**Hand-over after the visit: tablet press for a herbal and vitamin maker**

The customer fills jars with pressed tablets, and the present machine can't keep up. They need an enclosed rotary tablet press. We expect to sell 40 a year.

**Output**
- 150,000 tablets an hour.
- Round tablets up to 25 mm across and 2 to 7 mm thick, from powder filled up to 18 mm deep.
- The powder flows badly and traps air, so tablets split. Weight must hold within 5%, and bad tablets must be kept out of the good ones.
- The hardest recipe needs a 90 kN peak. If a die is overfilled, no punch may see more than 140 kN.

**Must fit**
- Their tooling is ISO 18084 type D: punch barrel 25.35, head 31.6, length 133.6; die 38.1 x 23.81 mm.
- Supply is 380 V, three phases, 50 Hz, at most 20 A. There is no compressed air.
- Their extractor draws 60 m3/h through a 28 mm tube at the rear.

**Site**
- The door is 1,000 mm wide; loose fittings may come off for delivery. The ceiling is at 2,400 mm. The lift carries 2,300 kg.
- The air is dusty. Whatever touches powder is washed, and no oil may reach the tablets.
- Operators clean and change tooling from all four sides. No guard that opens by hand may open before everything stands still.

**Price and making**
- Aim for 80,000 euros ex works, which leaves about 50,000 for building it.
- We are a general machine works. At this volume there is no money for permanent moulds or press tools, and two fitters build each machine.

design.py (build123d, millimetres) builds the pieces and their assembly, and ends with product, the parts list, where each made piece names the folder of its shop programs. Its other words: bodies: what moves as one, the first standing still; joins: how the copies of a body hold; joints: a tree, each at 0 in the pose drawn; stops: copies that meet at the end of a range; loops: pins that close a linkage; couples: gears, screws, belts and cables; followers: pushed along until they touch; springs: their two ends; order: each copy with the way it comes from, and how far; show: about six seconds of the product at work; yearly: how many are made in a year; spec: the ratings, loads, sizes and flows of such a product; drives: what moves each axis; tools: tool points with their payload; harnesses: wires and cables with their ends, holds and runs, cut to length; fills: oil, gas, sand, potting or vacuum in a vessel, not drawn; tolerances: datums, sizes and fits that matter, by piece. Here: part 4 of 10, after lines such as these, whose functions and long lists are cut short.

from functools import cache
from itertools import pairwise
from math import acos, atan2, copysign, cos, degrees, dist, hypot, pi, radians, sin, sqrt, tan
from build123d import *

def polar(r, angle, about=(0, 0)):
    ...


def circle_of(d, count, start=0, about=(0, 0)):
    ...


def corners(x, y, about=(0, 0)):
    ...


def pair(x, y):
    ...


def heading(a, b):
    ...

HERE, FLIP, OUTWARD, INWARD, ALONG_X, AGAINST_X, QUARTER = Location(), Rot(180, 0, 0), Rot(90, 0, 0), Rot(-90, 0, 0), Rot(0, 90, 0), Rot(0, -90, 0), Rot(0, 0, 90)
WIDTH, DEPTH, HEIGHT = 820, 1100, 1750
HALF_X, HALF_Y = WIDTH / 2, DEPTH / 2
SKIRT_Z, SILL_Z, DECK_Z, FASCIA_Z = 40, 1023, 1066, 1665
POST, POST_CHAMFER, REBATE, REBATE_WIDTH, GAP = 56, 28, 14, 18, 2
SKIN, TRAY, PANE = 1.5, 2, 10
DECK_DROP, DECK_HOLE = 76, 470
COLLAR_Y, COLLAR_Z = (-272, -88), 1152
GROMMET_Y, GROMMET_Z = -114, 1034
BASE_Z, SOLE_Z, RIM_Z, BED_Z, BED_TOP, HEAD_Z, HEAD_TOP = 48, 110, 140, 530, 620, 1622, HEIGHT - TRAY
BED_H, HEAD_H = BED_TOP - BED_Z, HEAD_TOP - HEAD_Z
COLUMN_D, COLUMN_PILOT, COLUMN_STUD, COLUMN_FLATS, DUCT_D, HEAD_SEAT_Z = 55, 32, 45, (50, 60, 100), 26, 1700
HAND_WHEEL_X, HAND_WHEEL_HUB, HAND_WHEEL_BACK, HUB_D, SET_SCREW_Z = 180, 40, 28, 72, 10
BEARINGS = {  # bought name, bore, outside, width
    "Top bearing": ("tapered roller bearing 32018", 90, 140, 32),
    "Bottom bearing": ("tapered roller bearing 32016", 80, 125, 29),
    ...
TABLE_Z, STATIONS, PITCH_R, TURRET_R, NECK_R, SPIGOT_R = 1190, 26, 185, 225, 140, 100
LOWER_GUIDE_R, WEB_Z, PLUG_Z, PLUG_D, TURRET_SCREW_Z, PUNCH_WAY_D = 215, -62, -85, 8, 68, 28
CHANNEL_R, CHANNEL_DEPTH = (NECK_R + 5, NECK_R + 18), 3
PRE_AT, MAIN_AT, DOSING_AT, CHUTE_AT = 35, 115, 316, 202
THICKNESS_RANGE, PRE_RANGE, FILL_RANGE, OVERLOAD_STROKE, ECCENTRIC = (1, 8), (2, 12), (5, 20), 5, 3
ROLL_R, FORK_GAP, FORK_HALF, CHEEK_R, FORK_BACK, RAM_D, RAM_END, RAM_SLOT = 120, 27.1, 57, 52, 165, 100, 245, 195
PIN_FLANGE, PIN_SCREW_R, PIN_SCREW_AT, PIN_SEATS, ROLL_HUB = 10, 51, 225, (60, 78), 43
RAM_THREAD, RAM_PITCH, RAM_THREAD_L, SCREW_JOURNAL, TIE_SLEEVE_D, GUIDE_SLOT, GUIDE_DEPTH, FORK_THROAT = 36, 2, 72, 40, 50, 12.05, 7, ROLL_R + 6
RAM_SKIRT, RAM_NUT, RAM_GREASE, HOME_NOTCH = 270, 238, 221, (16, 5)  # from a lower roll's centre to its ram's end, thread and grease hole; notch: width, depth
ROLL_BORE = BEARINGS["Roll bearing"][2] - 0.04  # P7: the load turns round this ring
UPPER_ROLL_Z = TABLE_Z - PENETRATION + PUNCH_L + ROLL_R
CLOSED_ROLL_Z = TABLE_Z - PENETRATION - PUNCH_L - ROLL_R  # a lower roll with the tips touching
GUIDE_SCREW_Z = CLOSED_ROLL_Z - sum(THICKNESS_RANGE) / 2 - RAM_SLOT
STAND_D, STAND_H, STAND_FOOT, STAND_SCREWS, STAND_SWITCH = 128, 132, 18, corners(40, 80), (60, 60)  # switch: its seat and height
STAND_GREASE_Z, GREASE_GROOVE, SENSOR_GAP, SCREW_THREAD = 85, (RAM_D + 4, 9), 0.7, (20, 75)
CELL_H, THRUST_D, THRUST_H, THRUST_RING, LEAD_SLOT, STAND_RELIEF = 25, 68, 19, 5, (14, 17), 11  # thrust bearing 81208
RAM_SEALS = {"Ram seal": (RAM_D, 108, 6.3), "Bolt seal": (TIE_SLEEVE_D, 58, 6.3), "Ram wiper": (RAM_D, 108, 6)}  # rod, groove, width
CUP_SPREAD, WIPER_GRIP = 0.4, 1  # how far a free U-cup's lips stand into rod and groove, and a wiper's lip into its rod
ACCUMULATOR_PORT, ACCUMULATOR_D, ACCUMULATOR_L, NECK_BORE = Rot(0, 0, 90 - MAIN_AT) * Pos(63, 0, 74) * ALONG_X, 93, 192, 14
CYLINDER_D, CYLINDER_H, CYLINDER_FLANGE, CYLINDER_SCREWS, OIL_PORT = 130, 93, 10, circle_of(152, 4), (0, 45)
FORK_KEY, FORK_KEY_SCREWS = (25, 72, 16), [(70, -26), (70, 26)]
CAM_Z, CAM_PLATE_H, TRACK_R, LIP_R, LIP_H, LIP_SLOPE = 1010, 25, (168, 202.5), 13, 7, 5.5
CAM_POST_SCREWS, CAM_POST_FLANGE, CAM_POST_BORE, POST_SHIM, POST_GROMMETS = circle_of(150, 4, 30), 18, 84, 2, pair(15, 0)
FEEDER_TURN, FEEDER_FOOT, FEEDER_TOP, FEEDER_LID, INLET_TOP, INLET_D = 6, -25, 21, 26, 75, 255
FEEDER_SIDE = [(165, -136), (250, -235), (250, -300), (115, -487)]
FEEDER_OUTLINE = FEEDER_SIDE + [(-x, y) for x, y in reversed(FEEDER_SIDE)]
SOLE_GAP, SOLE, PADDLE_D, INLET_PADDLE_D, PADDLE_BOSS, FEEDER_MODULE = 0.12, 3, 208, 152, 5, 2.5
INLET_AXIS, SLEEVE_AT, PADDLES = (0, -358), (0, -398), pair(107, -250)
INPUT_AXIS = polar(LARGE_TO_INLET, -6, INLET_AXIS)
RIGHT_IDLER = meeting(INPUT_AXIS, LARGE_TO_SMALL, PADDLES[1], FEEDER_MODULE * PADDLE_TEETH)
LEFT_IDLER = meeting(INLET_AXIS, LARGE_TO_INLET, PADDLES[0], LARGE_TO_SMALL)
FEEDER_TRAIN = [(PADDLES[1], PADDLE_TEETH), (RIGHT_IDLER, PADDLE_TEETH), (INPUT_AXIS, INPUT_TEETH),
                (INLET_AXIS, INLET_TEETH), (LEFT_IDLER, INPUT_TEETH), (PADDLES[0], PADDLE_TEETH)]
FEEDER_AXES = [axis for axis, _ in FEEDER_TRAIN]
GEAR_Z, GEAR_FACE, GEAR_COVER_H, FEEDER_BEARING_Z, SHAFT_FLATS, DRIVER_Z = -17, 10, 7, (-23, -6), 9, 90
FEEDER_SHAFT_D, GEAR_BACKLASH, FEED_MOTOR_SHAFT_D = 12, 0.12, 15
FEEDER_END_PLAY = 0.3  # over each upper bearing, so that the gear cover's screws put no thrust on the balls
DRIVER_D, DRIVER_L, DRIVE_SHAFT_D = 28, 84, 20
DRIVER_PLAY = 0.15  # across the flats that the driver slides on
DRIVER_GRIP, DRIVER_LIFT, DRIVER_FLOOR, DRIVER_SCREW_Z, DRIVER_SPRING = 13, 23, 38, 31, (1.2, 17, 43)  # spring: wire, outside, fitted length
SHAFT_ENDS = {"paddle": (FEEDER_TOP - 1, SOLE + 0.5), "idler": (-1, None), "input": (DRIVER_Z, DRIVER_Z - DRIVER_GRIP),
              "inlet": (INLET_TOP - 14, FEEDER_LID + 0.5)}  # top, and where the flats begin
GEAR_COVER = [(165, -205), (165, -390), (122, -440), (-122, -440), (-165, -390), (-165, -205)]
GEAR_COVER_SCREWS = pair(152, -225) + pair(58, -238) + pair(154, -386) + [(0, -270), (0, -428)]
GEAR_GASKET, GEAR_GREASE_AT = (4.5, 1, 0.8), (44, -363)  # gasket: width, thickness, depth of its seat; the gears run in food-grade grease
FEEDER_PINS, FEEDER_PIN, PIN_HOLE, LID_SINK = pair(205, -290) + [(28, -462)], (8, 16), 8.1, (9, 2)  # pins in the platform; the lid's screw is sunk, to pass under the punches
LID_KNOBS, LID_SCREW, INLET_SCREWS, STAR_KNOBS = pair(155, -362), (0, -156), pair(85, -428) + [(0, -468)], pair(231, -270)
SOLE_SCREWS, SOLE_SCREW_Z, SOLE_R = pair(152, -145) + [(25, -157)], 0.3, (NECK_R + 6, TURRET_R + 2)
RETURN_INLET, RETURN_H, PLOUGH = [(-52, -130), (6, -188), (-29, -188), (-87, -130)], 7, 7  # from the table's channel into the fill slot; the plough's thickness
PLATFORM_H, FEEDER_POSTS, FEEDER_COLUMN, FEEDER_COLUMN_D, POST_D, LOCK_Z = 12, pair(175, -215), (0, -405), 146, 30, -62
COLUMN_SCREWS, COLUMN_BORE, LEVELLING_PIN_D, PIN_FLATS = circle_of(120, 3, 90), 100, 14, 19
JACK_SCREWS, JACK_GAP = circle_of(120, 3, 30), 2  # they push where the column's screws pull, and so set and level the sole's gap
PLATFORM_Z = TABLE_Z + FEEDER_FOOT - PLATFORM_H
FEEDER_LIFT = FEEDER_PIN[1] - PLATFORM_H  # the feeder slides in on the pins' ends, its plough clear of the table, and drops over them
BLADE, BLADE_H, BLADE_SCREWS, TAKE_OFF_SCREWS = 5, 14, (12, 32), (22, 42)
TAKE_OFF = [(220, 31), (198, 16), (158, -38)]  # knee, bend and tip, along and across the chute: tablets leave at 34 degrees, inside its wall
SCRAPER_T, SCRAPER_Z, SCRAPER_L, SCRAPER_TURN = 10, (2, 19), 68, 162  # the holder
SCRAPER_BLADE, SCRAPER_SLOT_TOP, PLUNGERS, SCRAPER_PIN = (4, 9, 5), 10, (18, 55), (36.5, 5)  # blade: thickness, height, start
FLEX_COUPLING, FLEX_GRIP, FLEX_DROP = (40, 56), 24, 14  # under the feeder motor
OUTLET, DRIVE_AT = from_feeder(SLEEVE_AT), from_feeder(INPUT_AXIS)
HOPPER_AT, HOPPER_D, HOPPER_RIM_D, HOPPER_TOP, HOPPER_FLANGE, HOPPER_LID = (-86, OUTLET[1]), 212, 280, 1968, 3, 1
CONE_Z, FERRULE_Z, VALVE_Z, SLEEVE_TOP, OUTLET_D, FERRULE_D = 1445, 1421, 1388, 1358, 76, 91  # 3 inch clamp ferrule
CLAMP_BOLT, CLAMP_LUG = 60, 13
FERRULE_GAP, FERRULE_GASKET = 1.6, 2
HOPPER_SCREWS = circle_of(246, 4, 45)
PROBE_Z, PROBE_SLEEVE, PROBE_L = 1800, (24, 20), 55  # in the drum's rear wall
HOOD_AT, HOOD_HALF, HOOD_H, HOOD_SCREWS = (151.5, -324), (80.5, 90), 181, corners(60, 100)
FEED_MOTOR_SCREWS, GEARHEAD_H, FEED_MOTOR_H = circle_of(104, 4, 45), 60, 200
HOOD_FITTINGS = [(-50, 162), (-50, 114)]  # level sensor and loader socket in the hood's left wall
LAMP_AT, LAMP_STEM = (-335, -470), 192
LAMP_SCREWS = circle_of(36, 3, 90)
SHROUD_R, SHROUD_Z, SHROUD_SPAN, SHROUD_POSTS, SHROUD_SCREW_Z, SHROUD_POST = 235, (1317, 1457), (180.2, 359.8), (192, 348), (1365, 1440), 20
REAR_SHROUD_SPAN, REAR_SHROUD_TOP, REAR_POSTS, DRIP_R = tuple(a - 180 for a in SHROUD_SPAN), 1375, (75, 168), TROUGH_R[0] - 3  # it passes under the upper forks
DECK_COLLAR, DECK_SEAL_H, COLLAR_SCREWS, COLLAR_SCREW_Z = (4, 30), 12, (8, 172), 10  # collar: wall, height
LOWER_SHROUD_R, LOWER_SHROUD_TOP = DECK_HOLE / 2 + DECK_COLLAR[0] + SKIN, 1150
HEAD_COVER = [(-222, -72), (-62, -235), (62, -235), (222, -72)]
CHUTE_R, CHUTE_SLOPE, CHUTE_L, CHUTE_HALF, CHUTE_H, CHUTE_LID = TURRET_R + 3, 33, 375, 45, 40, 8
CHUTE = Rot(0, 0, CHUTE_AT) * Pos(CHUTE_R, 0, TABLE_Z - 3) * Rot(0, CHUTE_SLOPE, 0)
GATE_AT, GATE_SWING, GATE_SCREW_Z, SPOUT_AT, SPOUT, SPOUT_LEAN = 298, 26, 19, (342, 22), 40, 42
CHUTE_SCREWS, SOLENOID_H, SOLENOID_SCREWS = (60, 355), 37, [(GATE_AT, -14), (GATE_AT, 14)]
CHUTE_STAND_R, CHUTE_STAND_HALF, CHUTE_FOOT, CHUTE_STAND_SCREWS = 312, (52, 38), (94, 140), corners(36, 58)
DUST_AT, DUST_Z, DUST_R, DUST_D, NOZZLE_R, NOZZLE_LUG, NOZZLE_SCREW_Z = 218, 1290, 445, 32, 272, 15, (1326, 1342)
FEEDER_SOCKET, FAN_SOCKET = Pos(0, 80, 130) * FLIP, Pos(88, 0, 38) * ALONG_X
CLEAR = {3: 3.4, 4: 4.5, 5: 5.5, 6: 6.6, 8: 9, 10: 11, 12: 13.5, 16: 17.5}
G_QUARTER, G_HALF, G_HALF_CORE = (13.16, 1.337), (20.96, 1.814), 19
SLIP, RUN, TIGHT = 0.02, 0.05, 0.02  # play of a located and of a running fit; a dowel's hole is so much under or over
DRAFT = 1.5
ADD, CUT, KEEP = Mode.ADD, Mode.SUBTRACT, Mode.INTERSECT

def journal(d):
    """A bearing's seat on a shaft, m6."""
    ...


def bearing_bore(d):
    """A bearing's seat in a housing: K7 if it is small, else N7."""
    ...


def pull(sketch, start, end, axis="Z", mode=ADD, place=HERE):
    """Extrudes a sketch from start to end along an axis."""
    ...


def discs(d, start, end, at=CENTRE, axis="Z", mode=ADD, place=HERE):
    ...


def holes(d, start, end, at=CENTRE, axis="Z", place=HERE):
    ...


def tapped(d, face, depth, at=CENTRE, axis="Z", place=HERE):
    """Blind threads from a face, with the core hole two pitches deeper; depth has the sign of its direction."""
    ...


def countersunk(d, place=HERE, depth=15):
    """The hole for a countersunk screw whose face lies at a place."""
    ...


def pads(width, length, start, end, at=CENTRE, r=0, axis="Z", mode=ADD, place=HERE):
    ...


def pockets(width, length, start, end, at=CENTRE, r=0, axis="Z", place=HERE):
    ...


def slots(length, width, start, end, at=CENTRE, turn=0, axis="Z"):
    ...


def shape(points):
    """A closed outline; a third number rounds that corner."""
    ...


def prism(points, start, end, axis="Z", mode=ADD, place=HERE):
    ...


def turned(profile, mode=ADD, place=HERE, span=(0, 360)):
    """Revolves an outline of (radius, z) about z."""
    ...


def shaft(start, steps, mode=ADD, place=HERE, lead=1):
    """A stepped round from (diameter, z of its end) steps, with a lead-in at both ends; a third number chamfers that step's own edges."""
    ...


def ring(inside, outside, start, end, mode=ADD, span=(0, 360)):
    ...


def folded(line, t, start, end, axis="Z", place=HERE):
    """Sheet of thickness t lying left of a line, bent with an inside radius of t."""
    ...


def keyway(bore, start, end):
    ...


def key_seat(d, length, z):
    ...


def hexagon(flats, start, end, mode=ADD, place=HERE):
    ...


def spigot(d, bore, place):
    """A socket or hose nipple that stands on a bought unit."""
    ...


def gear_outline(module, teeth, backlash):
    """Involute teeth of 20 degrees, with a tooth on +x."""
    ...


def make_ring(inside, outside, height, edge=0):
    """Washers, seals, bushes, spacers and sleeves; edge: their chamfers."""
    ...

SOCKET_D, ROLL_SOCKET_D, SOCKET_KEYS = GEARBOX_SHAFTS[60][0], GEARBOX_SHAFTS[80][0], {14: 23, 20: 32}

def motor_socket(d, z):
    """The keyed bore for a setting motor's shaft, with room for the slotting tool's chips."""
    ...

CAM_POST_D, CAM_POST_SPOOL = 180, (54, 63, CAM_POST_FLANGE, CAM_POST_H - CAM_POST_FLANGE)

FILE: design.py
def make_post_shim():
    """Fitted to the gap between cam post and head; it also shuts the post against dust."""
    with BuildPart() as shim:
        discs(CAM_POST_D, 0, POST_SHIM)
        holes(CLEAR[12], 0, POST_SHIM, CAM_POST_SCREWS)
        holes(9, 0, POST_SHIM, POST_GROMMETS)
    return shim.part


# Pressure rolls (a fork's origin is its roll's centre, x points away from the turret)

@cache
def make_roll():
    hub = ROLL_HUB / 2
    with BuildPart() as roll:
        turned([(0, -hub), (72, -hub), (75, -20), (ROLL_R, -20, 2), (ROLL_R, 20, 2), (75, 20), (72, hub), (0, hub)])
        shaft(-hub, [(ROLL_BORE, hub)], CUT, lead=0.5)
    return roll.part


def fork_blank(end, nut):
    """Cheeks on a ram that ends so far from the roll's centre; its M36x2 thread begins at nut."""
    ram = (RAM_D - RUN) / 2
    discs(2 * CHEEK_R, -FORK_HALF, FORK_HALF, axis="X")
    pads(2 * FORK_HALF, 2 * CHEEK_R, -FORK_BACK, 0)
    pockets(2 * FORK_GAP, 2 * FORK_THROAT, -CHEEK_R, CHEEK_R, r=12, axis="Y")
    turned([(0, -end), (ram - 1.5, -end), (ram, 4 - end), (ram, -FORK_BACK), (0, -FORK_BACK)])
    holes(PIN_SEATS[0], -FORK_HALF, 0, axis="X")
    holes(PIN_SEATS[1], 0, FORK_HALF, axis="X")
    tapped(10, FORK_HALF, -19, [polar(PIN_SCREW_R, PIN_SCREW_AT)], "X")
    holes(RAM_THREAD, -nut, RAM_THREAD_L - nut)
    holes(RAM_THREAD - 2, -nut, RAM_THREAD_L + 6 - nut)


@cache
def make_roll_fork():
    """A lower fork. Its ram's skirt reaches down round the thrust bearing. One guide slot and one notch serve the main roll, the others the pre roll; a notch's edge passes the home sensor at mid-range."""
    width, depth = HOME_NOTCH
    with BuildPart() as fork:
        fork_blank(RAM_SKIRT, RAM_NUT)
        holes(THRUST_D + 4, -RAM_SKIRT, -RAM_NUT)
        holes(4, 0, RAM_D, [(0, -RAM_GREASE)], "X")  # from the stand's grease groove to the thread
        for side, limits in ((1, THICKNESS_RANGE), (-1, PRE_RANGE)):
            slot, edge = (z - CLOSED_ROLL_Z + sum(limits) / 2 for z in (GUIDE_SCREW_Z, BED_TOP + STAND_SWITCH[1]))
            slots(limits[1] - limits[0] + GUIDE_SLOT, GUIDE_SLOT, side * (RAM_D / 2 - GUIDE_DEPTH), side * RAM_D, [(0, slot)], 90, "X")
            pockets(width, 2 * (RAM_SKIRT + edge), side * (RAM_D / 2 - depth), side * RAM_D, [(0, -RAM_SKIRT)], 4.5, "Y")
    return fork.part


@cache
def make_upper_fork():
    with BuildPart() as fork:
        fork_blank(RAM_END, RAM_END)
    return fork.part


@cache
def make_fork_key():
    """Under a cylinder's flange, at z = 0: it lies along the upper fork's outer face, and keeps the roll square to the track."""
    depth, width, height = FORK_KEY
    with BuildPart() as key:
        pads(depth, width, -height, 0, [(FORK_HALF + RUN + depth / 2, 0)], 2)
        pockets(30, 18, -height, 0, [(FORK_HALF + depth, 0)], 7)  # round the cylinder's screw
        holes(CLEAR[8], -height, 0, FORK_KEY_SCREWS)
    return key.part


@cache
def make_roll_pin(throw):
    """Along x. With a throw, the journal stands off toward the punches and the flange has a quarter-turn slot."""
    face, (_, bore, _, width) = FORK_HALF + PIN_FLANGE, BEARINGS["Roll bearing"]
    with BuildPart() as pin:
        shaft(-FORK_HALF, [(PIN_SEATS[0] - RUN, width / 2), (PIN_SEATS[1] - RUN, FORK_HALF - 2.5), (PIN_SEATS[1] - 1, FORK_HALF), (124, face)], place=Rot(0, 90, 0))
        discs(journal(bore), -width / 2, width / 2, [(0, throw)], "X")
        if throw:
            hexagon(30, face, face + 10, place=Rot(0, 90, 0))
            with BuildSketch(Plane.YZ.offset(FORK_HALF)):
                SlotArc(Edge.make_three_point_arc(*(polar(PIN_SCREW_R, PIN_SCREW_AT + a) for a in (0, 45, 90))), 10.1)
            extrude(amount=PIN_FLANGE, mode=CUT)
        else:
            holes(CLEAR[10], FORK_HALF, face, [polar(PIN_SCREW_R, PIN_SCREW_AT)], "X")
    return pin.part


def stand_casting(stock=0):
    """A barrel on a foot, drafted upward; stock: what its two ends lose in turning."""
    r, foot, top = STAND_D / 2, STAND_FOOT + 2, STAND_H + stock
    with BuildPart() as stand:
        with BuildSketch(Plane.XY.offset(-stock)):
            RectangleRounded(STAND_D + 4, 200, 16)
        extrude(amount=top + stock, taper=DRAFT)
        turned([(r, foot, 6), (130, foot), (130, top), (r - (top - foot) * tan(radians(DRAFT)), top)], CUT)
    return stand.part


@cache
def make_roll_stand():
    """Its guide screw faces outward at the main roll; at the pre roll the stand is turned half round, and the screw rides in the longer slot."""
    (seat, level), (_, wiper_d, wiper_h) = STAND_SWITCH, RAM_SEALS["Ram wiper"]
    with BuildPart() as stand:
        add(stand_casting())
        shaft(0, [(RAM_D + 2, STAND_RELIEF), (RAM_D, STAND_H - wiper_h, 1), (wiper_d, STAND_H)], CUT)
        holes(CLEAR[12], 0, STAND_FOOT, STAND_SCREWS)
        holes(24, STAND_FOOT, STAND_FOOT + 3, STAND_SCREWS)
        holes(12, 0, STAND_D, [(0, GUIDE_SCREW_Z - BED_TOP)], "X")
        for side, z in ((1, level), (-1, STAND_GREASE_Z)):  # M8x1, for the home switch and the grease nipple
            holes(16, side * seat, side * STAND_D, [(0, z)], "Y")
            holes(8, 0, side * STAND_D, [(0, z)], "Y")
        holes(GREASE_GROOVE[0], STAND_GREASE_Z - GREASE_GROOVE[1] / 2, STAND_GREASE_Z + GREASE_GROOVE[1] / 2)
        pockets(2 * STAND_D, LEAD_SLOT[0], 0, LEAD_SLOT[1])  # open to the foot, so that the stand goes on over the load cell and its lead
    return stand.part


def make_thrust_inner():
    """The thrust bearing's shaft washer."""
    return make_ring(SCREW_JOURNAL, THRUST_D, THRUST_RING, 0.5)


def make_thrust_outer():
    """Its housing washer, with the caged rollers."""
    with BuildPart() as outer:
        ring(SCREW_JOURNAL + 2, THRUST_D, 0, THRUST_RING)
        ring(SCREW_JOURNAL + 0.1, THRUST_D - 1, THRUST_RING, THRUST_H - THRUST_RING)
    return outer.part


def make_ram_spacer():
    """Stands in for the oil over the pre roll's ram."""
    return make_ring(TIE_SLEEVE_D + 1, 94, OVERLOAD_STROKE, 0.3)


@cache
def make_roll_screw():
    """M36x2; the underside of its collar is z = 0. It ends above the bed, so that stand, fork and roll slide out sideways as one."""
    end = 1 - CELL_H - THRUST_H
    with BuildPart() as screw:
        shaft(end, [(SCREW_JOURNAL - RUN, 0), (THRUST_D, 15, 0.5), (RAM_THREAD - 3, SCREW_THREAD[0]), (RAM_THREAD, SCREW_THREAD[1], 1.5)], lead=1.5)
        motor_socket(ROLL_SOCKET_D, end)
    return screw.part


STUB_KEY, SPINDLE_KEY, SPINDLE_KEY_Z = (5, 5, 16), (6, 6, 28), BED_H + 16


@cache
def make_roll_spindle():
    """Couples a setting motor to its roll screw through the bed, and comes out downward after the motor."""
    with BuildPart() as spindle:
        shaft(0.2, [(SCREW_JOURNAL - RUN, BED_H + 0.5), (ROLL_SOCKET_D - 2 * RUN, BED_H + SOCKET_KEYS[ROLL_SOCKET_D] + 2)])
        motor_socket(ROLL_SOCKET_D, 0.2)
        key_seat(ROLL_SOCKET_D, SPINDLE_KEY[2], SPINDLE_KEY_Z)
    return spindle.part


UPPER_FORK_Z = UPPER_ROLL_Z + ECCENTRIC
CYLINDER_BORE = UPPER_FORK_Z + RAM_END + OVERLOAD_STROKE - HEAD_Z  # the ram's whole end face stops on the cylinder's roof
RAM_SEAL_Z, TIE_BOLT_FLATS, TIE_WAIST, TIE_RING = {"Ram seal": 45, "Bolt seal": 79, "Ram wiper": -CYLINDER_FLANGE}, 46, 28, (37, 2)
TIE_SLEEVE_L = CYLINDER_H - CYLINDER_BORE + OVERLOAD_STROKE


@cache
def make_roll_cylinder():
    with BuildPart() as cylinder:
        shaft(-CYLINDER_FLANGE, [(172, 0), (CYLINDER_D - 1, 2.5), (CYLINDER_D - RUN, CYLINDER_H)])
        shaft(-CYLINDER_FLANGE, [(RAM_D, CYLINDER_BORE), (TIE_SLEEVE_D, CYLINDER_H, 1)], CUT)
        for name, (_, groove, width) in RAM_SEALS.items():
            holes(groove, RAM_SEAL_Z[name], RAM_SEAL_Z[name] + width)
        holes(CLEAR[8], -CYLINDER_FLANGE, 0, CYLINDER_SCREWS)
        holes(8, -CYLINDER_FLANGE, 0, FORK_KEY_SCREWS)
        holes(G_QUARTER[0], CYLINDER_H - 13, CYLINDER_H, [OIL_PORT])  # G1/4 port
        holes(11.8, CYLINDER_H - 16, CYLINDER_H, [OIL_PORT])
        holes(6, CYLINDER_BORE, CYLINDER_H, [OIL_PORT])
        for d, start in ((28, 0), (G_HALF[0], -12), (G_HALF_CORE, -22)):  # the accumulator's G1/2 port
            holes(d, start, 3, place=ACCUMULATOR_PORT)
    return cylinder.part

@cache
def make_tie_bolt():
    """Holds the ram against the oil; the underside of its head is z = 0. Tightened to 180 kN on its sleeve, its waist feels under a third of each stroke."""
    with BuildPart() as bolt:
        shaft(-TIE_SLEEVE_L - 55, [(RAM_THREAD, -TIE_SLEEVE_L), (RAM_THREAD - 0.1, 0), (62, 22)], lead=1.5)
        turned([(RAM_THREAD / 2 + 1, -TIE_SLEEVE_L - 11), (TIE_WAIST / 2, -TIE_SLEEVE_L - 2, 6), (TIE_WAIST / 2, -10, 6), (RAM_THREAD / 2 + 1, -1)], CUT)
        pockets(20, 70, 10, 22, pair(TIE_BOLT_FLATS / 2 + 10, 0))
    return bolt.part


@cache
def make_tie_sleeve():
    """Clamped between the tie bolt's head, at z = 0, and the ram; it slides in the cylinder's upper seal."""
    bore, cord = TIE_RING
    with BuildPart() as sleeve:
        shaft(-TIE_SLEEVE_L, [(TIE_SLEEVE_D - RUN, 0)], lead=0.5)
        shaft(-TIE_SLEEVE_L, [(RAM_THREAD + 0.5, -0.75 * cord), (bore + 2 * cord, 0)], CUT, lead=0.2)
    return sleeve.part


def make_u_cup(name):
    """Its heel is z = 0, and its lips face the oil."""
    rod, groove, width = RAM_SEALS[name]
    inner, outer = rod / 2, groove / 2
    with BuildPart() as cup:
        turned([(inner, 0), (outer, 0), (outer, width / 2), (outer + CUP_SPREAD, width - 1), (outer, width), (outer - 1.2, width), ((inner + outer) / 2, width / 2),
                (inner + 1.2, width), (inner, width), (inner - CUP_SPREAD, width - 1), (inner, width / 2)])
    return cup.part


@cache
def make_ram_wiper():
    """Its outer face is z = 0."""
    rod, groove, width = RAM_SEALS["Ram wiper"]
    with BuildPart() as wiper:
        shaft(0, [(groove + 0.2, width)], lead=0.5)
        turned([(0, 0), (rod / 2 - WIPER_GRIP, 0), (rod / 2 + 0.5, width / 2), (rod / 2 + 0.5, width), (0, width)], CUT)
    return wiper.part


def make_accumulator():
    """Its neck screws into the main cylinder, and seals on z = 0. The gas valve's cap lies under the roof hatch."""
    shell = ACCUMULATOR_L - 12
    with BuildPart() as accumulator:
        shaft(-10, [(G_HALF[0], 0), (26, 76)])
        hexagon(32, 62, 74)
        turned([(0, 74), (ACCUMULATOR_D / 2, 74, 30), (ACCUMULATOR_D / 2, shell, 28), (16, shell), (16, ACCUMULATOR_L, 2), (0, ACCUMULATOR_L)])
        holes(NECK_BORE, -10, 85)
    return accumulator.part


def make_cylinder_elbow():
    """A banjo on its hollow bolt; the hose's nipple points along -x."""
    with BuildPart() as banjo:
        shaft(-10, [(G_QUARTER[0], 0), (20, 20)], lead=0.5)
        hexagon(17, 20, 26)
        discs(14, -32, 0, [(0, 10)], "X")
        holes(5, -10, 13)
        holes(5, -32, 0, [(0, 10)], "X")
    return banjo.part


# Feeder

FEEDER_BEARING_D = bearing_bore(BEARINGS["Feeder bearing"][2])


def blade_seat(side):
    """On the feeder's slanted right (1) or left (-1) face: x runs outward along the face from its inner corner."""
    inner, outer = ((side * x, y) for x, y in FEEDER_SIDE[:2])
    return Pos(*inner) * Rot(0, 0, heading(inner, outer))


def return_inlet():
    return [RETURN_INLET[0], *[(*p, 4.5) for p in RETURN_INLET[1:-1]], RETURN_INLET[-1]]


def gear_rooms(start, end, grown=0, mode=CUT):
    for axis, teeth in FEEDER_TRAIN:
        discs(FEEDER_MODULE * (teeth + 2) + 4 + 2 * grown, start, end, [axis], mode=mode)


def make_feeder_body():
    cover, pin_floor = FEEDER_FOOT + GEAR_COVER_H, FEEDER_FOOT + FEEDER_LIFT + 1
    with BuildPart() as body:
        prism([(*p, 4) for p in FEEDER_OUTLINE], FEEDER_FOOT, FEEDER_TOP)
        holes(2 * SOLE_R[1], FEEDER_FOOT, SOLE)
        holes(2 * SOLE_R[0], FEEDER_FOOT, FEEDER_TOP)
        holes(PADDLE_D + 4, SOLE, FEEDER_TOP, PADDLES)
        pockets(80, 110, SOLE, FEEDER_TOP, [(0, PADDLES[0][1])])
        prism(return_inlet(), SOLE, RETURN_H, mode=CUT)
        tapped(4, SOLE, 9, SOLE_SCREWS)
        prism([(*p, 8) for p in GEAR_COVER], FEEDER_FOOT, FEEDER_FOOT + GEAR_COVER_H, mode=CUT)
        gear_rooms(cover, FEEDER_BEARING_Z[1])
        gear_rooms(cover, cover + GEAR_GASKET[2], GEAR_GASKET[0])
        holes(FEEDER_BEARING_D, FEEDER_BEARING_Z[1], FEEDER_BEARING_Z[1] + 5 + FEEDER_END_PLAY, FEEDER_AXES)
        holes(18, FEEDER_BEARING_Z[1], FEEDER_BEARING_Z[1] + 6, [RIGHT_IDLER, LEFT_IDLER])
        holes(18, FEEDER_BEARING_Z[1], FEEDER_TOP, [*PADDLES, INLET_AXIS, INPUT_AXIS])
        tapped(5, FEEDER_FOOT + GEAR_COVER_H, 12, GEAR_COVER_SCREWS)
        tapped(5, FEEDER_TOP, -14, LID_KNOBS)
        tapped(4, FEEDER_TOP, -12, [LID_SCREW])
        tapped(6, FEEDER_TOP, -16, INLET_SCREWS)
        holes(CLEAR[10], FEEDER_FOOT, FEEDER_TOP, STAR_KNOBS)
        for side, places in ((-1, TAKE_OFF_SCREWS), (1, BLADE_SCREWS)):
            tapped(4, 0, -side * 8, [(x, BLADE_H / 2) for x in places], "Y", blade_seat(side))
        holes(PIN_HOLE, FEEDER_FOOT, pin_floor, FEEDER_PINS[:1])  # a hole and a slot locate it
        slots(PIN_HOLE + 3, PIN_HOLE, FEEDER_FOOT, pin_floor, FEEDER_PINS[1:2])
        holes(FEEDER_PIN[0] + 2, FEEDER_FOOT, pin_floor, FEEDER_PINS[2:])
    return body.part


def make_feeder_sole():
    """The wear plate over the die table. Its plough dips into the table's channel, and turns the powder there back into the fill slot."""
    inner, outer = SOLE_R
    with BuildPart() as sole:
        with BuildSketch(mode=Mode.PRIVATE) as plough:
            with Locations(Pos(*RETURN_INLET[0]) * Rot(0, 0, heading(*RETURN_INLET[:2]))):
                Rectangle(60, PLOUGH, align=Align.MIN)
            Circle(CHANNEL_R[1] - 0.5, mode=KEEP)
        prism([(*p, 4) for p in FEEDER_OUTLINE], SOLE_GAP, SOLE)
        discs(2 * outer - 0.1, 0, SOLE, mode=KEEP)
        pull(plough.sketch, 0.3 - CHANNEL_DEPTH, SOLE_GAP)
        holes(2 * inner, -CHANNEL_DEPTH, SOLE)
        with BuildSketch():  # the fill slot over the dies
            SlotArc(Edge.make_three_point_arc(*(polar(PITCH_R, a) for a in (238, 270, 302))), 30)
        extrude(amount=SOLE, mode=CUT)
        prism(return_inlet(), 0, SOLE, mode=CUT)
        for at in SOLE_SCREWS:
            countersunk(4, Pos(*at, SOLE_SCREW_Z) * FLIP)
    return sole.part


def make_gear_cover():
    with BuildPart() as cover:
        with BuildSketch():
            add(shape([(*p, 8) for p in GEAR_COVER]))
            offset(amount=-0.05)
            Circle(TURRET_R + 2, mode=CUT)
        extrude(amount=GEAR_COVER_H)
        holes(FEEDER_BEARING_D, GEAR_COVER_H - 5, GEAR_COVER_H, FEEDER_AXES)
        holes(18, GEAR_COVER_H - 5.5, GEAR_COVER_H, FEEDER_AXES)
        holes(6, 0, GEAR_COVER_H, [GEAR_GREASE_AT])
        for at in GEAR_COVER_SCREWS:
            turned([(0, 0), (5.6, 0), (2.75, 2.85), (2.75, GEAR_COVER_H), (0, GEAR_COVER_H)], CUT, Pos(*at))
    return cover.part


def make_gear_gasket():
    """Runs round the gear rooms, inside the cover's screws, and is squeezed by a fifth."""
    width, thick, _ = GEAR_GASKET
    with BuildPart() as gasket:
        gear_rooms(0, thick, width - 0.2, ADD)
        gear_rooms(0, thick, 0.3)
    return gasket.part


def make_feeder_lid():
    thick = FEEDER_LID - FEEDER_TOP
    with BuildPart() as lid:
        prism([(*p, 4) for p in FEEDER_OUTLINE], 0, thick)
        holes(2 * SOLE_R[0], 0, thick)
        for paddle in PADDLES:  # drop holes from the inlet chamber
            way = heading(INLET_AXIS, paddle)
            slots(66, 24, 0, thick, [polar(61, way, INLET_AXIS)], way + 90)
        holes(13, 0, thick, [INLET_AXIS, INPUT_AXIS])
        holes(LID_SINK[0], thick - LID_SINK[1], thick, [LID_SCREW])
        for d, places in ((4, [LID_SCREW]), (5, LID_KNOBS), (6, INLET_SCREWS), (10, STAR_KNOBS)):
            holes(CLEAR[d], 0, thick, places)
    return lid.part


def make_inlet_housing():
    top = INLET_TOP - FEEDER_LID
    with BuildPart() as housing:
        turned([(0, 0), (INLET_D / 2, 0), (INLET_D / 2, top, 2), (0, top)], place=Pos(*INLET_AXIS))
        holes(INLET_PADDLE_D + 4, 0, top - 12, [INLET_AXIS])
        holes(OUTLET_D - 6, 0, top, [SLEEVE_AT])
        holes(OUTLET_D, top - 6, top, [SLEEVE_AT])
        holes(13, 0, top, [INPUT_AXIS])
        holes(CLEAR[6], 0, top, INLET_SCREWS)
        holes(11, top - 7, top, INLET_SCREWS)
    return housing.part


def flatted_bore(start, end):
    with BuildSketch(mode=Mode.PRIVATE) as outline:
        Circle(FEEDER_SHAFT_D / 2)
        Rectangle(FEEDER_SHAFT_D + 1, SHAFT_FLATS, mode=KEEP)
    pull(outline.sketch, start, end, mode=CUT)


def shaft_flats(start, end, play=RUN):
    pockets(FEEDER_SHAFT_D + 2, 4, start, end, [(0, side * ((SHAFT_FLATS - play) / 2 + 2)) for side in (-1, 1)])


PADDLE_SIZES = {"fill": (PADDLE_D, FEEDER_TOP - SOLE - 0.7, 12, 28, 4.5),  # diameter, height, spokes, radius of the boss and of the spokes' roots
                "inlet": (INLET_PADDLE_D, INLET_TOP - FEEDER_LID - 12.7, 6, 20, 6.5)}


@cache
def make_paddle(kind):
    d, height, spokes, boss, root = PADDLE_SIZES[kind]
    with BuildPart() as paddle:
        with BuildSketch() as star:
            Circle(boss)
            with PolarLocations(d / 4, spokes):
                SlotOverall(d / 2, 6)
            fillet([v for v in star.vertices() if abs(hypot(v.X, v.Y) - boss) < 0.01], root)
        extrude(amount=height - PADDLE_BOSS)
        discs(30, 0, height)
        flatted_bore(0, height)
    return paddle.part


@cache
def make_feeder_gear(teeth):
    with BuildPart() as gear:
        extrude(gear_outline(FEEDER_MODULE, teeth, GEAR_BACKLASH), amount=GEAR_FACE, dir=(0, 0, 1))
        discs(14.8, -1, GEAR_FACE + 1)
        holes(FEEDER_SHAFT_D, -1, GEAR_FACE + 1)
        keyway(FEEDER_SHAFT_D, -1, GEAR_FACE + 1)
    return gear.part


@cache
def make_feeder_shaft(kind):
    """Its lower end is z = 0. Above the upper bearing it is eased, so that bearing and paddle slide on."""
    (top, flats_from), foot = SHAFT_ENDS[kind], FEEDER_BEARING_Z[0]
    seats = [(journal(FEEDER_SHAFT_D), SHAFT_ENDS["idler"][0] - foot)]
    with BuildPart() as spindle:
        shaft(0, seats + [(FEEDER_SHAFT_D - RUN, top - foot)] if flats_from else seats, lead=0.5)
        key_seat(FEEDER_SHAFT_D, GEAR_FACE, GEAR_Z + GEAR_FACE / 2 - foot)
        if flats_from:
            shaft_flats(flats_from - foot, top - foot)
    return spindle.part


FLEX_Z = HEAD_SEAT_Z - FLEX_DROP - FLEX_COUPLING[1] - (TABLE_Z + DRIVER_Z - DRIVER_GRIP)
FLEX_SCREWS = [(0, SET_SCREW_Z), (0, FLEX_COUPLING[1] - SET_SCREW_Z)]


def make_drive_shaft():
    """Hangs in the flexible coupling; z = 0 is the foot of the driver that slides on its lower end."""
    shoulder = DRIVER_FLOOR + DRIVER_SPRING[2]
    with BuildPart() as drive:
        shaft(DRIVER_LIFT, [(FEEDER_SHAFT_D - RUN, shoulder), (DRIVE_SHAFT_D - 0.1, FLEX_Z, 0.5), (FEED_MOTOR_SHAFT_D - SLIP, FLEX_Z + FLEX_GRIP)])
        shaft_flats(DRIVER_LIFT, DRIVER_FLOOR + DRIVER_LIFT + 2, DRIVER_PLAY)
        slots(DRIVER_LIFT + 4.6, 4.1, 3.5, 7, [(0, DRIVER_SCREW_Z + DRIVER_LIFT / 2 - 0.25)], 90, "X")
        key_seat(FEED_MOTOR_SHAFT_D, STUB_KEY[2], FLEX_Z + FLEX_GRIP / 2)
    return drive.part


def make_flex_coupling():
    d, length = FLEX_COUPLING
    with BuildPart() as coupling:
        shaft(0, [(d, 18), (d - 4, length - 18), (d, length)])
        holes(FEED_MOTOR_SHAFT_D, 0, length)
        keyway(FEED_MOTOR_SHAFT_D, 0, length)
        holes(d - 6, FLEX_GRIP, length - FLEX_GRIP)
        holes(5, 0, d, FLEX_SCREWS, "Y")
    return coupling.part


def make_driver():
    """Pushed up against its spring, it lets go of the feeder's input shaft."""
    with BuildPart() as driver:
        shaft(0, [(DRIVER_D, DRIVER_L)])
        flatted_bore(0, DRIVER_FLOOR)
        holes(DRIVE_SHAFT_D, DRIVER_FLOOR, DRIVER_L)
        holes(4, 0, DRIVER_D, [(0, DRIVER_SCREW_Z)], "X")
    return driver.part


def make_driver_spring():
    wire, outside, length = DRIVER_SPRING
    return make_ring(outside - 2 * wire, outside, length)


def make_feeder_motor():
    with BuildPart() as motor:
        pads(90, 90, 0, GEARHEAD_H, r=6)
        turned([(0, GEARHEAD_H), (44, GEARHEAD_H), (44, FEED_MOTOR_H, 8), (0, FEED_MOTOR_H)])
        pads(50, 62, -55, 0, [(0, 19)], 5, place=FEEDER_SOCKET)  # terminal box
        spigot(12, 8, FEEDER_SOCKET)  # M12 power socket
        holes(CLEAR[6], 0, GEARHEAD_H, FEED_MOTOR_SCREWS)
        holes(15.1, 0, 25)
        holes(24.1, 14.9, 25)
    return motor.part


def make_feeder_motor_shaft():
    with BuildPart() as output:
        shaft(-38, [(15, 15), (24, 24.9)], lead=0.5)
        pads(5, 5, -35, -10, [(7, 0)])
    return output.part


def make_platform():
    side = [(150, -185, 8), (200, -190, 15), (246, -245, 15), (246, -290, 15), (130, -340, 30), (62, -476, 40)]
    with BuildPart() as platform:
        prism(side + [(-x, y, r) for x, y, r in reversed(side)], 0, PLATFORM_H)
        holes(2 * TURRET_R + 8, 0, PLATFORM_H)
        holes(10, 0, PLATFORM_H, STAR_KNOBS)
        holes(12, 0, PLATFORM_H, FEEDER_POSTS)
        holes(FEEDER_PIN[0] - TIGHT, 0, PLATFORM_H, FEEDER_PINS)
        holes(CLEAR[8], 0, PLATFORM_H, COLUMN_SCREWS, place=Pos(*FEEDER_COLUMN))
        holes(15, PLATFORM_H - 5, PLATFORM_H, COLUMN_SCREWS, place=Pos(*FEEDER_COLUMN))
        holes(8, 0, PLATFORM_H, JACK_SCREWS, place=Pos(*FEEDER_COLUMN))
    return platform.part


def make_feeder_column():
    top = PLATFORM_Z - JACK_GAP - CAM_Z
    with BuildPart() as column:
        shaft(0, [(FEEDER_COLUMN_D, top)])
        holes(COLUMN_BORE, 0, top)
        tapped(8, 0, 18, COLUMN_SCREWS)
        tapped(8, top, -18, COLUMN_SCREWS)
    return column.part


@cache
def make_feeder_post():
    top = PLATFORM_Z - CAM_Z - 10
    with BuildPart() as post:
        shaft(0, [(POST_D, top)])
        holes(LEVELLING_PIN_D, top - 40, top)
        tapped(10, 0, 24)
        holes(8, 0, POST_D, [(0, TABLE_Z + LOCK_Z - CAM_Z)], "X")
    return post.part


@cache
def make_levelling_pin():
    with BuildPart() as pin:
        shaft(-45, [(LEVELLING_PIN_D - RUN, 0), (9.5, 3), (12, PLATFORM_H - 0.5)])
        hexagon(PIN_FLATS, -7, 0)
    return pin.part


@cache
def make_star_knob():
    with BuildPart() as knob:
        shaft(-62, [(10, 0), (22, 18), (62, 28)])
        holes(20, 18, 28, circle_of(70, 7))
    return knob.part


@cache
def make_lid_knob():
    with BuildPart() as knob:
        shaft(-16, [(5, 0), (14, 20), (32, 28)])
        holes(10, 20, 28, circle_of(36, 7))
    return knob.part


def make_lock_knob():
    with BuildPart() as knob:
        turned([(0, -12), (4, -12), (4, 0), (7, 0), (7, 55), (25, 58, 5), (25, 80, 8), (0, 80)])
    return knob.part


def make_takeoff_blade():
    """In the feeder's frame."""
    seat = blade_seat(-1)
    line = [seat * Pos(x, 0) for x in (TAKE_OFF_SCREWS[1] + 10, 2)] + [Rot(0, 0, CHUTE_AT - FEEDER_TURN) * Pos(*at) for at in TAKE_OFF]
    with BuildPart() as blade:
        folded([tuple(place.position)[:2] for place in line], BLADE, 0.5, BLADE_H)
        holes(CLEAR[4], -BLADE - 1, 1, [(x, BLADE_H / 2) for x in TAKE_OFF_SCREWS], "Y", seat)
    return blade.part


SCRAPER_KNEE = (-4, 0)
SCRAPER_ARM = Pos(*SCRAPER_KNEE) * Rot(0, 0, SCRAPER_TURN) * Pos(0, -SCRAPER_T / 2)


def make_scraper():
    """Its foot lies along x on the feeder's right face; its arm guides the scraper blade, which two spring plungers press on the table."""
    thick, _, start = SCRAPER_BLADE
    with BuildPart() as holder:
        folded([polar(SCRAPER_L, SCRAPER_TURN, SCRAPER_KNEE), SCRAPER_KNEE, (BLADE_SCREWS[1] + 8, 0)], SCRAPER_T, *SCRAPER_Z)
        pockets(2 * (SCRAPER_L - start + 2), thick + 0.2, 0, SCRAPER_SLOT_TOP, [(SCRAPER_L, 0)], 1.6, place=SCRAPER_ARM)
        holes(4, SCRAPER_SLOT_TOP, SCRAPER_Z[1], [(x, 0) for x in PLUNGERS], place=SCRAPER_ARM)
        holes(3 - TIGHT, -SCRAPER_T, SCRAPER_T, [SCRAPER_PIN], "Y", SCRAPER_ARM)
        holes(CLEAR[4], 0, SCRAPER_T, [(x, BLADE_H / 2) for x in BLADE_SCREWS], "Y")
    return holder.part


def make_scraper_blade():
    thick, height, start = SCRAPER_BLADE
    with BuildPart() as blade:
        pads(SCRAPER_L - start, thick, 0, height, [((SCRAPER_L + start) / 2, 0)])
        slots(5.2, 3.2, -thick, thick, [SCRAPER_PIN], 90, "Y")
    return blade.part


@cache
def make_plunger():
    """Its pin, pushed in by half of its stroke, ends on z = 0."""
    with BuildPart() as plunger:
        shaft(0, [(1.8, 1), (4, 10)], lead=0.3)
        hexagon(2, 8, 10, CUT)
    return plunger.part


# Hopper

def make_hopper_drum():
    with BuildPart() as drum:
        ring(HOPPER_D - 2 * SKIN, HOPPER_D, 0, HOPPER_TOP - HEIGHT)
        holes(PROBE_SLEEVE[0], 0, HOPPER_D, [(0, PROBE_Z - HEIGHT)], "Y")
    return drum.part


def make_level_probe():
    with BuildPart() as probe:
        shaft(0, [(18, 40), (16, PROBE_L)], lead=0.5)
        hexagon(24, PROBE_SLEEVE[1], PROBE_SLEEVE[1] + 4)
    return probe.part


def make_hopper_cone():
    """Slants from the outlet, its origin, up to the drum."""
    with BuildPart() as cone:
        for wall, mode in ((0, ADD), (SKIN, CUT)):
            with BuildSketch():
                Circle(OUTLET_D / 2 - wall)
            with BuildSketch(Plane((HOPPER_AT[0] - OUTLET[0], 0, HEIGHT - CONE_Z))):
                Circle(HOPPER_D / 2 - wall)
            loft(ruled=True, mode=mode)
    return cone.part


def make_hopper_flange():
    with BuildPart() as flange:
        ring(HOPPER_D, 262, 0, HOPPER_FLANGE)
        holes(CLEAR[6], 0, HOPPER_FLANGE, HOPPER_SCREWS)
    return flange.part


def make_hopper_rim():
    return make_ring(HOPPER_D - 2 * SKIN, HOPPER_RIM_D, TRAY)


def make_hopper_lid():
    """A shallow dish that centres in the drum."""
    r, t = HOPPER_D / 2 - 3, HOPPER_LID
    with BuildPart() as lid:
        turned([(0, -10), (r - 4, -10, 3 + t), (r, 0, 3), (HOPPER_RIM_D / 2, 0), (HOPPER_RIM_D / 2, t), (r - 0.7 * t, t, 3 + t), (r - 4 - 0.7 * t, t - 10, 3), (0, t - 10)])
    return lid.part


FERRULE_LIP = [(r, z + FERRULE_GAP / 2) for r, z in ((FERRULE_D / 2, 0), (FERRULE_D / 2, 2.8), (OUTLET_D / 2, 5.5))]


def make_ferrule():
    with BuildPart() as ferrule:
        turned([(OUTLET_D / 2 - SKIN, FERRULE_GAP / 2), *FERRULE_LIP, (OUTLET_D / 2, CONE_Z - FERRULE_Z), (OUTLET_D / 2 - SKIN, CONE_Z - FERRULE_Z)])
    return ferrule.part


def make_clamp_half(hole):
    with BuildPart() as half:
        turned([(40, -12), (54, -12, 4), (54, 12, 4), (40, 12)])
        pads(20, 2 * CLAMP_LUG, -9, 9, pair(CLAMP_BOLT - 3, 0), 3)
        turned([*FERRULE_LIP[1:], *[(r, -z) for r, z in FERRULE_LIP[:0:-1]]], CUT)
        holes(hole, -CLAMP_LUG, 0, pair(CLAMP_BOLT, 0), "Y")
        split(bisect_by=Plane.XZ.offset(1))
    return half.part


def make_valve_body():
    """The stem's axis is x."""
    top, collar = FERRULE_Z - VALVE_Z, SLEEVE_TOP - VALVE_Z
    with BuildPart() as body:
        turned([(32, top - FERRULE_GAP / 2), *[(r, top - z) for r, z in FERRULE_LIP], (35, top - 7), (35, collar + 6), (44, collar + 6), (44, collar), (36, collar), (36, collar - 14), (32, collar - 14)])
        for side in (-1, 1):
            discs(18, side * 33, side * 41, axis="X")
        discs(24, 40, 70, axis="X")
        holes(8.1, -38, 70, axis="X")
        prism([(4, 4), (4, -20), (-20, -20), (-20, 4)], 60, 70, "X", CUT)  # the lever's quadrant
    return body.part


def make_valve_disc():
    with BuildPart() as disc:
        discs(63.6, -1.5, 1.5, axis="Y")
        discs(8, -37.5, 69, axis="X")
        shaft(-85, [(6, -74.4), (7.9, 0)], place=Pos(65, 0), lead=0.5)
    return disc.part


def make_ball_knob():
    with BuildPart() as knob:
        Sphere(14)
        holes(6, 1, 14)
        holes(10, 13.6, 14)
    return knob.part


def make_hood():
    """Top, front and rear are folded from the left wall; the top is z = 0."""
    (half_x, half_y), relief = HOOD_HALF, 4
    start, end = relief - half_x, half_x - SKIN
    with BuildPart() as hood:
        folded([(end, half_y), (-half_x, half_y), (-half_x, -half_y), (end, -half_y)], SKIN, relief - HOOD_H, -relief)
        folded([(end, 0), (-half_x, 0), (-half_x, -HOOD_H)], SKIN, relief - half_y, half_y - relief, "Y")
        pads(2 * half_y, SKIN, start, end, [(0, -SKIN / 2)], axis="X")
        for turn in (0, 180):
            folded([(half_y + 20, SKIN - HOOD_H), (half_y, SKIN - HOOD_H), (half_y, -SKIN - 0.2)], SKIN, *((-start, -end) if turn else (start, end)), "X", Rot(0, 0, turn))
        holes(CLEAR[6], -HOOD_H, SKIN - HOOD_H, HOOD_SCREWS)
        holes(12.5, -half_x, SKIN - half_x, [(y, z - HOOD_H) for y, z in HOOD_FITTINGS], "X")
    return hood.part


def make_hood_side():
    with BuildPart() as side:
        pads(2 * HOOD_HALF[1], HOOD_H, HOOD_HALF[0] - SKIN, HOOD_HALF[0], [(0, -HOOD_H / 2)], axis="X")
    return side.part


def make_level_sensor():
    with BuildPart() as sensor:
        pads(52, 40, 0, 38, r=8)
        discs(12, -9, 0)
    return sensor.part


def make_loader_socket():
    with BuildPart() as socket:
        shaft(-9, [(12, 0), (26, 10), (34, 30)])
    return socket.part


def make_lamp_stem():
    with BuildPart() as stem:
        turned([(6, 0), (25, 0), (25, 62, 3), (10, 62), (10, 108), (17, 108), (24, 136), (24, LAMP_STEM), (21, LAMP_STEM),
                (21, LAMP_STEM + 8), (6, LAMP_STEM + 8)])
        holes(4, 0, 12, LAMP_SCREWS)
        discs(12, 0, 12)  # spring terminals
        holes(2.5, 0, 3, pair(2.5, 0))
    return stem.part


def make_lamp_lens():
    with BuildPart() as lens:
        turned([(21, 0), (24, 0), (24, 170, 6), (0, 170), (0, 166), (21, 166)])
    return lens.part


# Chute: x runs down the slope, the floor's top is z = 0

def make_chute():
    with BuildPart() as chute:
        folded([(-CHUTE_HALF, CHUTE_H), (-CHUTE_HALF, -SKIN), (CHUTE_HALF, -SKIN), (CHUTE_HALF, CHUTE_H)], SKIN, 0, CHUTE_L, "X")
        pockets(46, SPOUT - 6, -SKIN, 0, [SPOUT_AT], 3)  # reject hole
        holes(CLEAR[4], -CHUTE_HALF, CHUTE_HALF, [(x, CHUTE_H - CHUTE_LID / 2) for x in CHUTE_SCREWS], "Y")
    return chute.part


def make_chute_divider():
    """Parts good from rejected tablets, and shuts the reject channel's end."""
    end = SPOUT_AT[0] + 28
    with BuildPart() as divider:
        folded([(GATE_AT + 8, -SKIN / 2), (end, -SKIN / 2), (end, CHUTE_HALF - 2 * SKIN)], SKIN, 0, CHUTE_H - CHUTE_LID - 1)
    return divider.part


def make_reject_spout():
    """Square tube along z, mitred at the top to the chute's floor."""
    with BuildPart() as spout:
        pads(SPOUT, SPOUT, -82, 30, r=3)
        pockets(SPOUT - 2 * SKIN, SPOUT - 2 * SKIN, -82, 30, r=SKIN)
        split(bisect_by=Plane(Rot(0, SPOUT_LEAN, 0)), keep=Keep.BOTTOM)
    return spout.part


def make_chute_lid():
    half = CHUTE_HALF - SKIN
    with BuildPart() as lid:
        pads(CHUTE_L - 20, 2 * half, -CHUTE_LID, 0, [(CHUTE_L / 2 + 10, 0)], 2)
        holes(8, -CHUTE_LID, 0, [(GATE_AT, 0)])
        holes(4, -CHUTE_LID, 0, SOLENOID_SCREWS)
        for side in (-1, 1):
            tapped(4, side * half, -side * 13, [(x, -CHUTE_LID / 2) for x in CHUTE_SCREWS], "Y")
    return lid.part


def make_gate_solenoid():
    with BuildPart() as solenoid:
        pads(42, 44, 0, SOLENOID_H, r=3)
        holes(6.1, 0, 20)
        holes(CLEAR[4], 0, SOLENOID_H, [(x - GATE_AT, y) for x, y in SOLENOID_SCREWS])
    return solenoid.part


def make_solenoid_plug():
    with BuildPart() as plug:
        pads(46, 34, 1, 29, [(44, 0)], 4)
        discs(16, 67, 82, [(0, 15)], "X")
    return plug.part


def make_reject_gate():
    """A vane that tapers from its hub, points up the chute and rests against either wall."""
    hub, tip, height = 6, 1.5, 28
    reach = (CHUTE_HALF - SKIN - tip) / sin(radians(GATE_SWING))
    flank = degrees(acos((tip - hub) / reach))
    root, nose = polar(hub, flank), polar(tip, flank)
    with BuildPart() as gate:
        discs(2 * hub, 0, height)
        prism([root, (nose[0] - reach, nose[1]), (nose[0] - reach, -nose[1]), (root[0], -root[1])], 0, height)
        discs(2 * tip, 0, height, [(-reach, 0)])
        holes(6 + SLIP, 8, height)
        holes(3, 0, hub, [(0, GATE_SCREW_Z)], "X")
    return gate.part


def make_chute_stand():
    """A channel on the deck; each of its two webs has a tab under the chute's floor."""
    def under_floor(x, below=0):
        return x, CHUTE.position.Z - DECK_Z - (CHUTE_STAND_R + x - CHUTE_R) * tan(radians(CHUTE_SLOPE)) - (SKIN + below) / cos(radians(CHUTE_SLOPE))
    web, half = CHUTE_STAND_HALF
    with BuildPart() as stand:
        folded([under_floor(-web - 16, TRAY), under_floor(-web, TRAY), (-web, 0), (web, 0), under_floor(web), under_floor(web - 16)], TRAY, -half, half, "Y")
        pads(*CHUTE_FOOT, 0, TRAY, r=6)
        holes(CLEAR[6], 0, TRAY, CHUTE_STAND_SCREWS)
    return stand.part


def make_chute_collar():
    """Shuts the window's notch round the chute."""
    low, high = DECK_Z - DECK_DROP, COLLAR_Z
    plane, way = REBATE + TRAY / 2 - HALF_X, Plane(CHUTE).x_dir
    rim = [(CHUTE * Pos(0, y, z)).position for y, z in corners(CHUTE_HALF + 0.45, CHUTE_H / 2 + 1.4, (0, (CHUTE_H - SKIN) / 2))]
    with BuildPart() as collar:
        pads(COLLAR_Y[1] - COLLAR_Y[0] - 1, high - low, 0, TRAY, [(sum(COLLAR_Y) / 2, (low + high) / 2 - DECK_Z)], 2, "X")
        prism([(q.Y, q.Z - DECK_Z) for q in (p + way * ((plane - p.X) / way.X) for p in rim)], 0, TRAY, "X", CUT)
        holes(9, 0, TRAY, [(GROMMET_Y, GROMMET_Z - DECK_Z)], "X")
    return collar.part


def make_grommet():
    with BuildPart() as grommet:
        shaft(-2, [(13, 0), (9, TRAY), (10.4, TRAY + 2)])
        holes(5, -2, TRAY + 2)
    return grommet.part


# Shrouds and dust line

def make_upper_shroud():
    with BuildPart() as shroud:
        ring(2 * (SHROUD_R - SKIN), 2 * SHROUD_R, 0, SHROUD_Z[1] - SHROUD_Z[0] - 1, span=SHROUD_SPAN)
        for d, angle, heights in [(CLEAR[6], a, SHROUD_SCREW_Z) for a in SHROUD_POSTS] + [(6, DUST_AT, NOZZLE_SCREW_Z)]:
            holes(d, SHROUD_R - 5, SHROUD_R + 1, [(0, z - SHROUD_Z[0]) for z in heights], "X", Rot(0, 0, angle))
    return shroud.part


def make_rear_shroud():
    with BuildPart() as shroud:
        ring(2 * (SHROUD_R - SKIN), 2 * SHROUD_R, 0, REAR_SHROUD_TOP - SHROUD_Z[0], span=REAR_SHROUD_SPAN)
        for angle in REAR_POSTS:
            holes(CLEAR[6], SHROUD_R - 5, SHROUD_R + 1, [(0, SHROUD_SCREW_Z[0] - SHROUD_Z[0])], "X", Rot(0, 0, angle))
    return shroud.part


def make_drip_lip():
    """Inside a shroud's lower edge: it leads oil that the punch heads throw off back into the upper guide's trough."""
    with BuildPart() as lip:
        ring(2 * DRIP_R, 2 * (SHROUD_R - SKIN), 0, SKIN, span=SHROUD_SPAN)
    return lip.part


@cache
def make_lower_shroud():
    """One of two halves. The rear one draws off; the front one then slides round after it."""
    with BuildPart() as shroud:
        ring(2 * (LOWER_SHROUD_R - SKIN), 2 * LOWER_SHROUD_R, 0, LOWER_SHROUD_TOP - SKIN - DECK_Z, span=(0, 180))
        for angle in COLLAR_SCREWS:
            holes(CLEAR[5], LOWER_SHROUD_R - 5, LOWER_SHROUD_R + 1, [(0, COLLAR_SCREW_Z)], "X", Rot(0, 0, angle))
    return shroud.part


@cache
def make_shroud_lip():
    """Reaches in under the die table, so that what falls off its rim stays in the chamber."""
    with BuildPart() as lip:
        ring(2 * LOWER_GUIDE_R + 4, 2 * LOWER_SHROUD_R, -SKIN, 0, span=(0, 180))
    return lip.part


def make_deck_collar():
    """Holds the seal that parts the powder chamber from the cams, and carries the lower shroud."""
    wall, height = DECK_COLLAR
    with BuildPart() as collar:
        ring(DECK_HOLE, DECK_HOLE + 2 * wall, 0, height)
        for angle in COLLAR_SCREWS:
            holes(5, -LOWER_SHROUD_R, LOWER_SHROUD_R, [(0, COLLAR_SCREW_Z)], "X", Rot(0, 0, angle))
    return collar.part


@cache
def make_shroud_post():
    top = HEAD_Z - SKIN
    with BuildPart() as post:
        pads(SHROUD_POST, SHROUD_POST, SHROUD_SCREW_Z[0] - 12 - top, 0, r=1)
        tapped(12, 0, -20)
        holes(6, -SHROUD_POST, SHROUD_POST, [(0, z - top) for z in SHROUD_SCREW_Z], "X")
    return post.part

def make_head_cover():
    with BuildPart() as cover:
        folded(HEAD_COVER, SKIN, 0, HEAD_Z - SKIN - SHROUD_Z[1])
    return cover.part
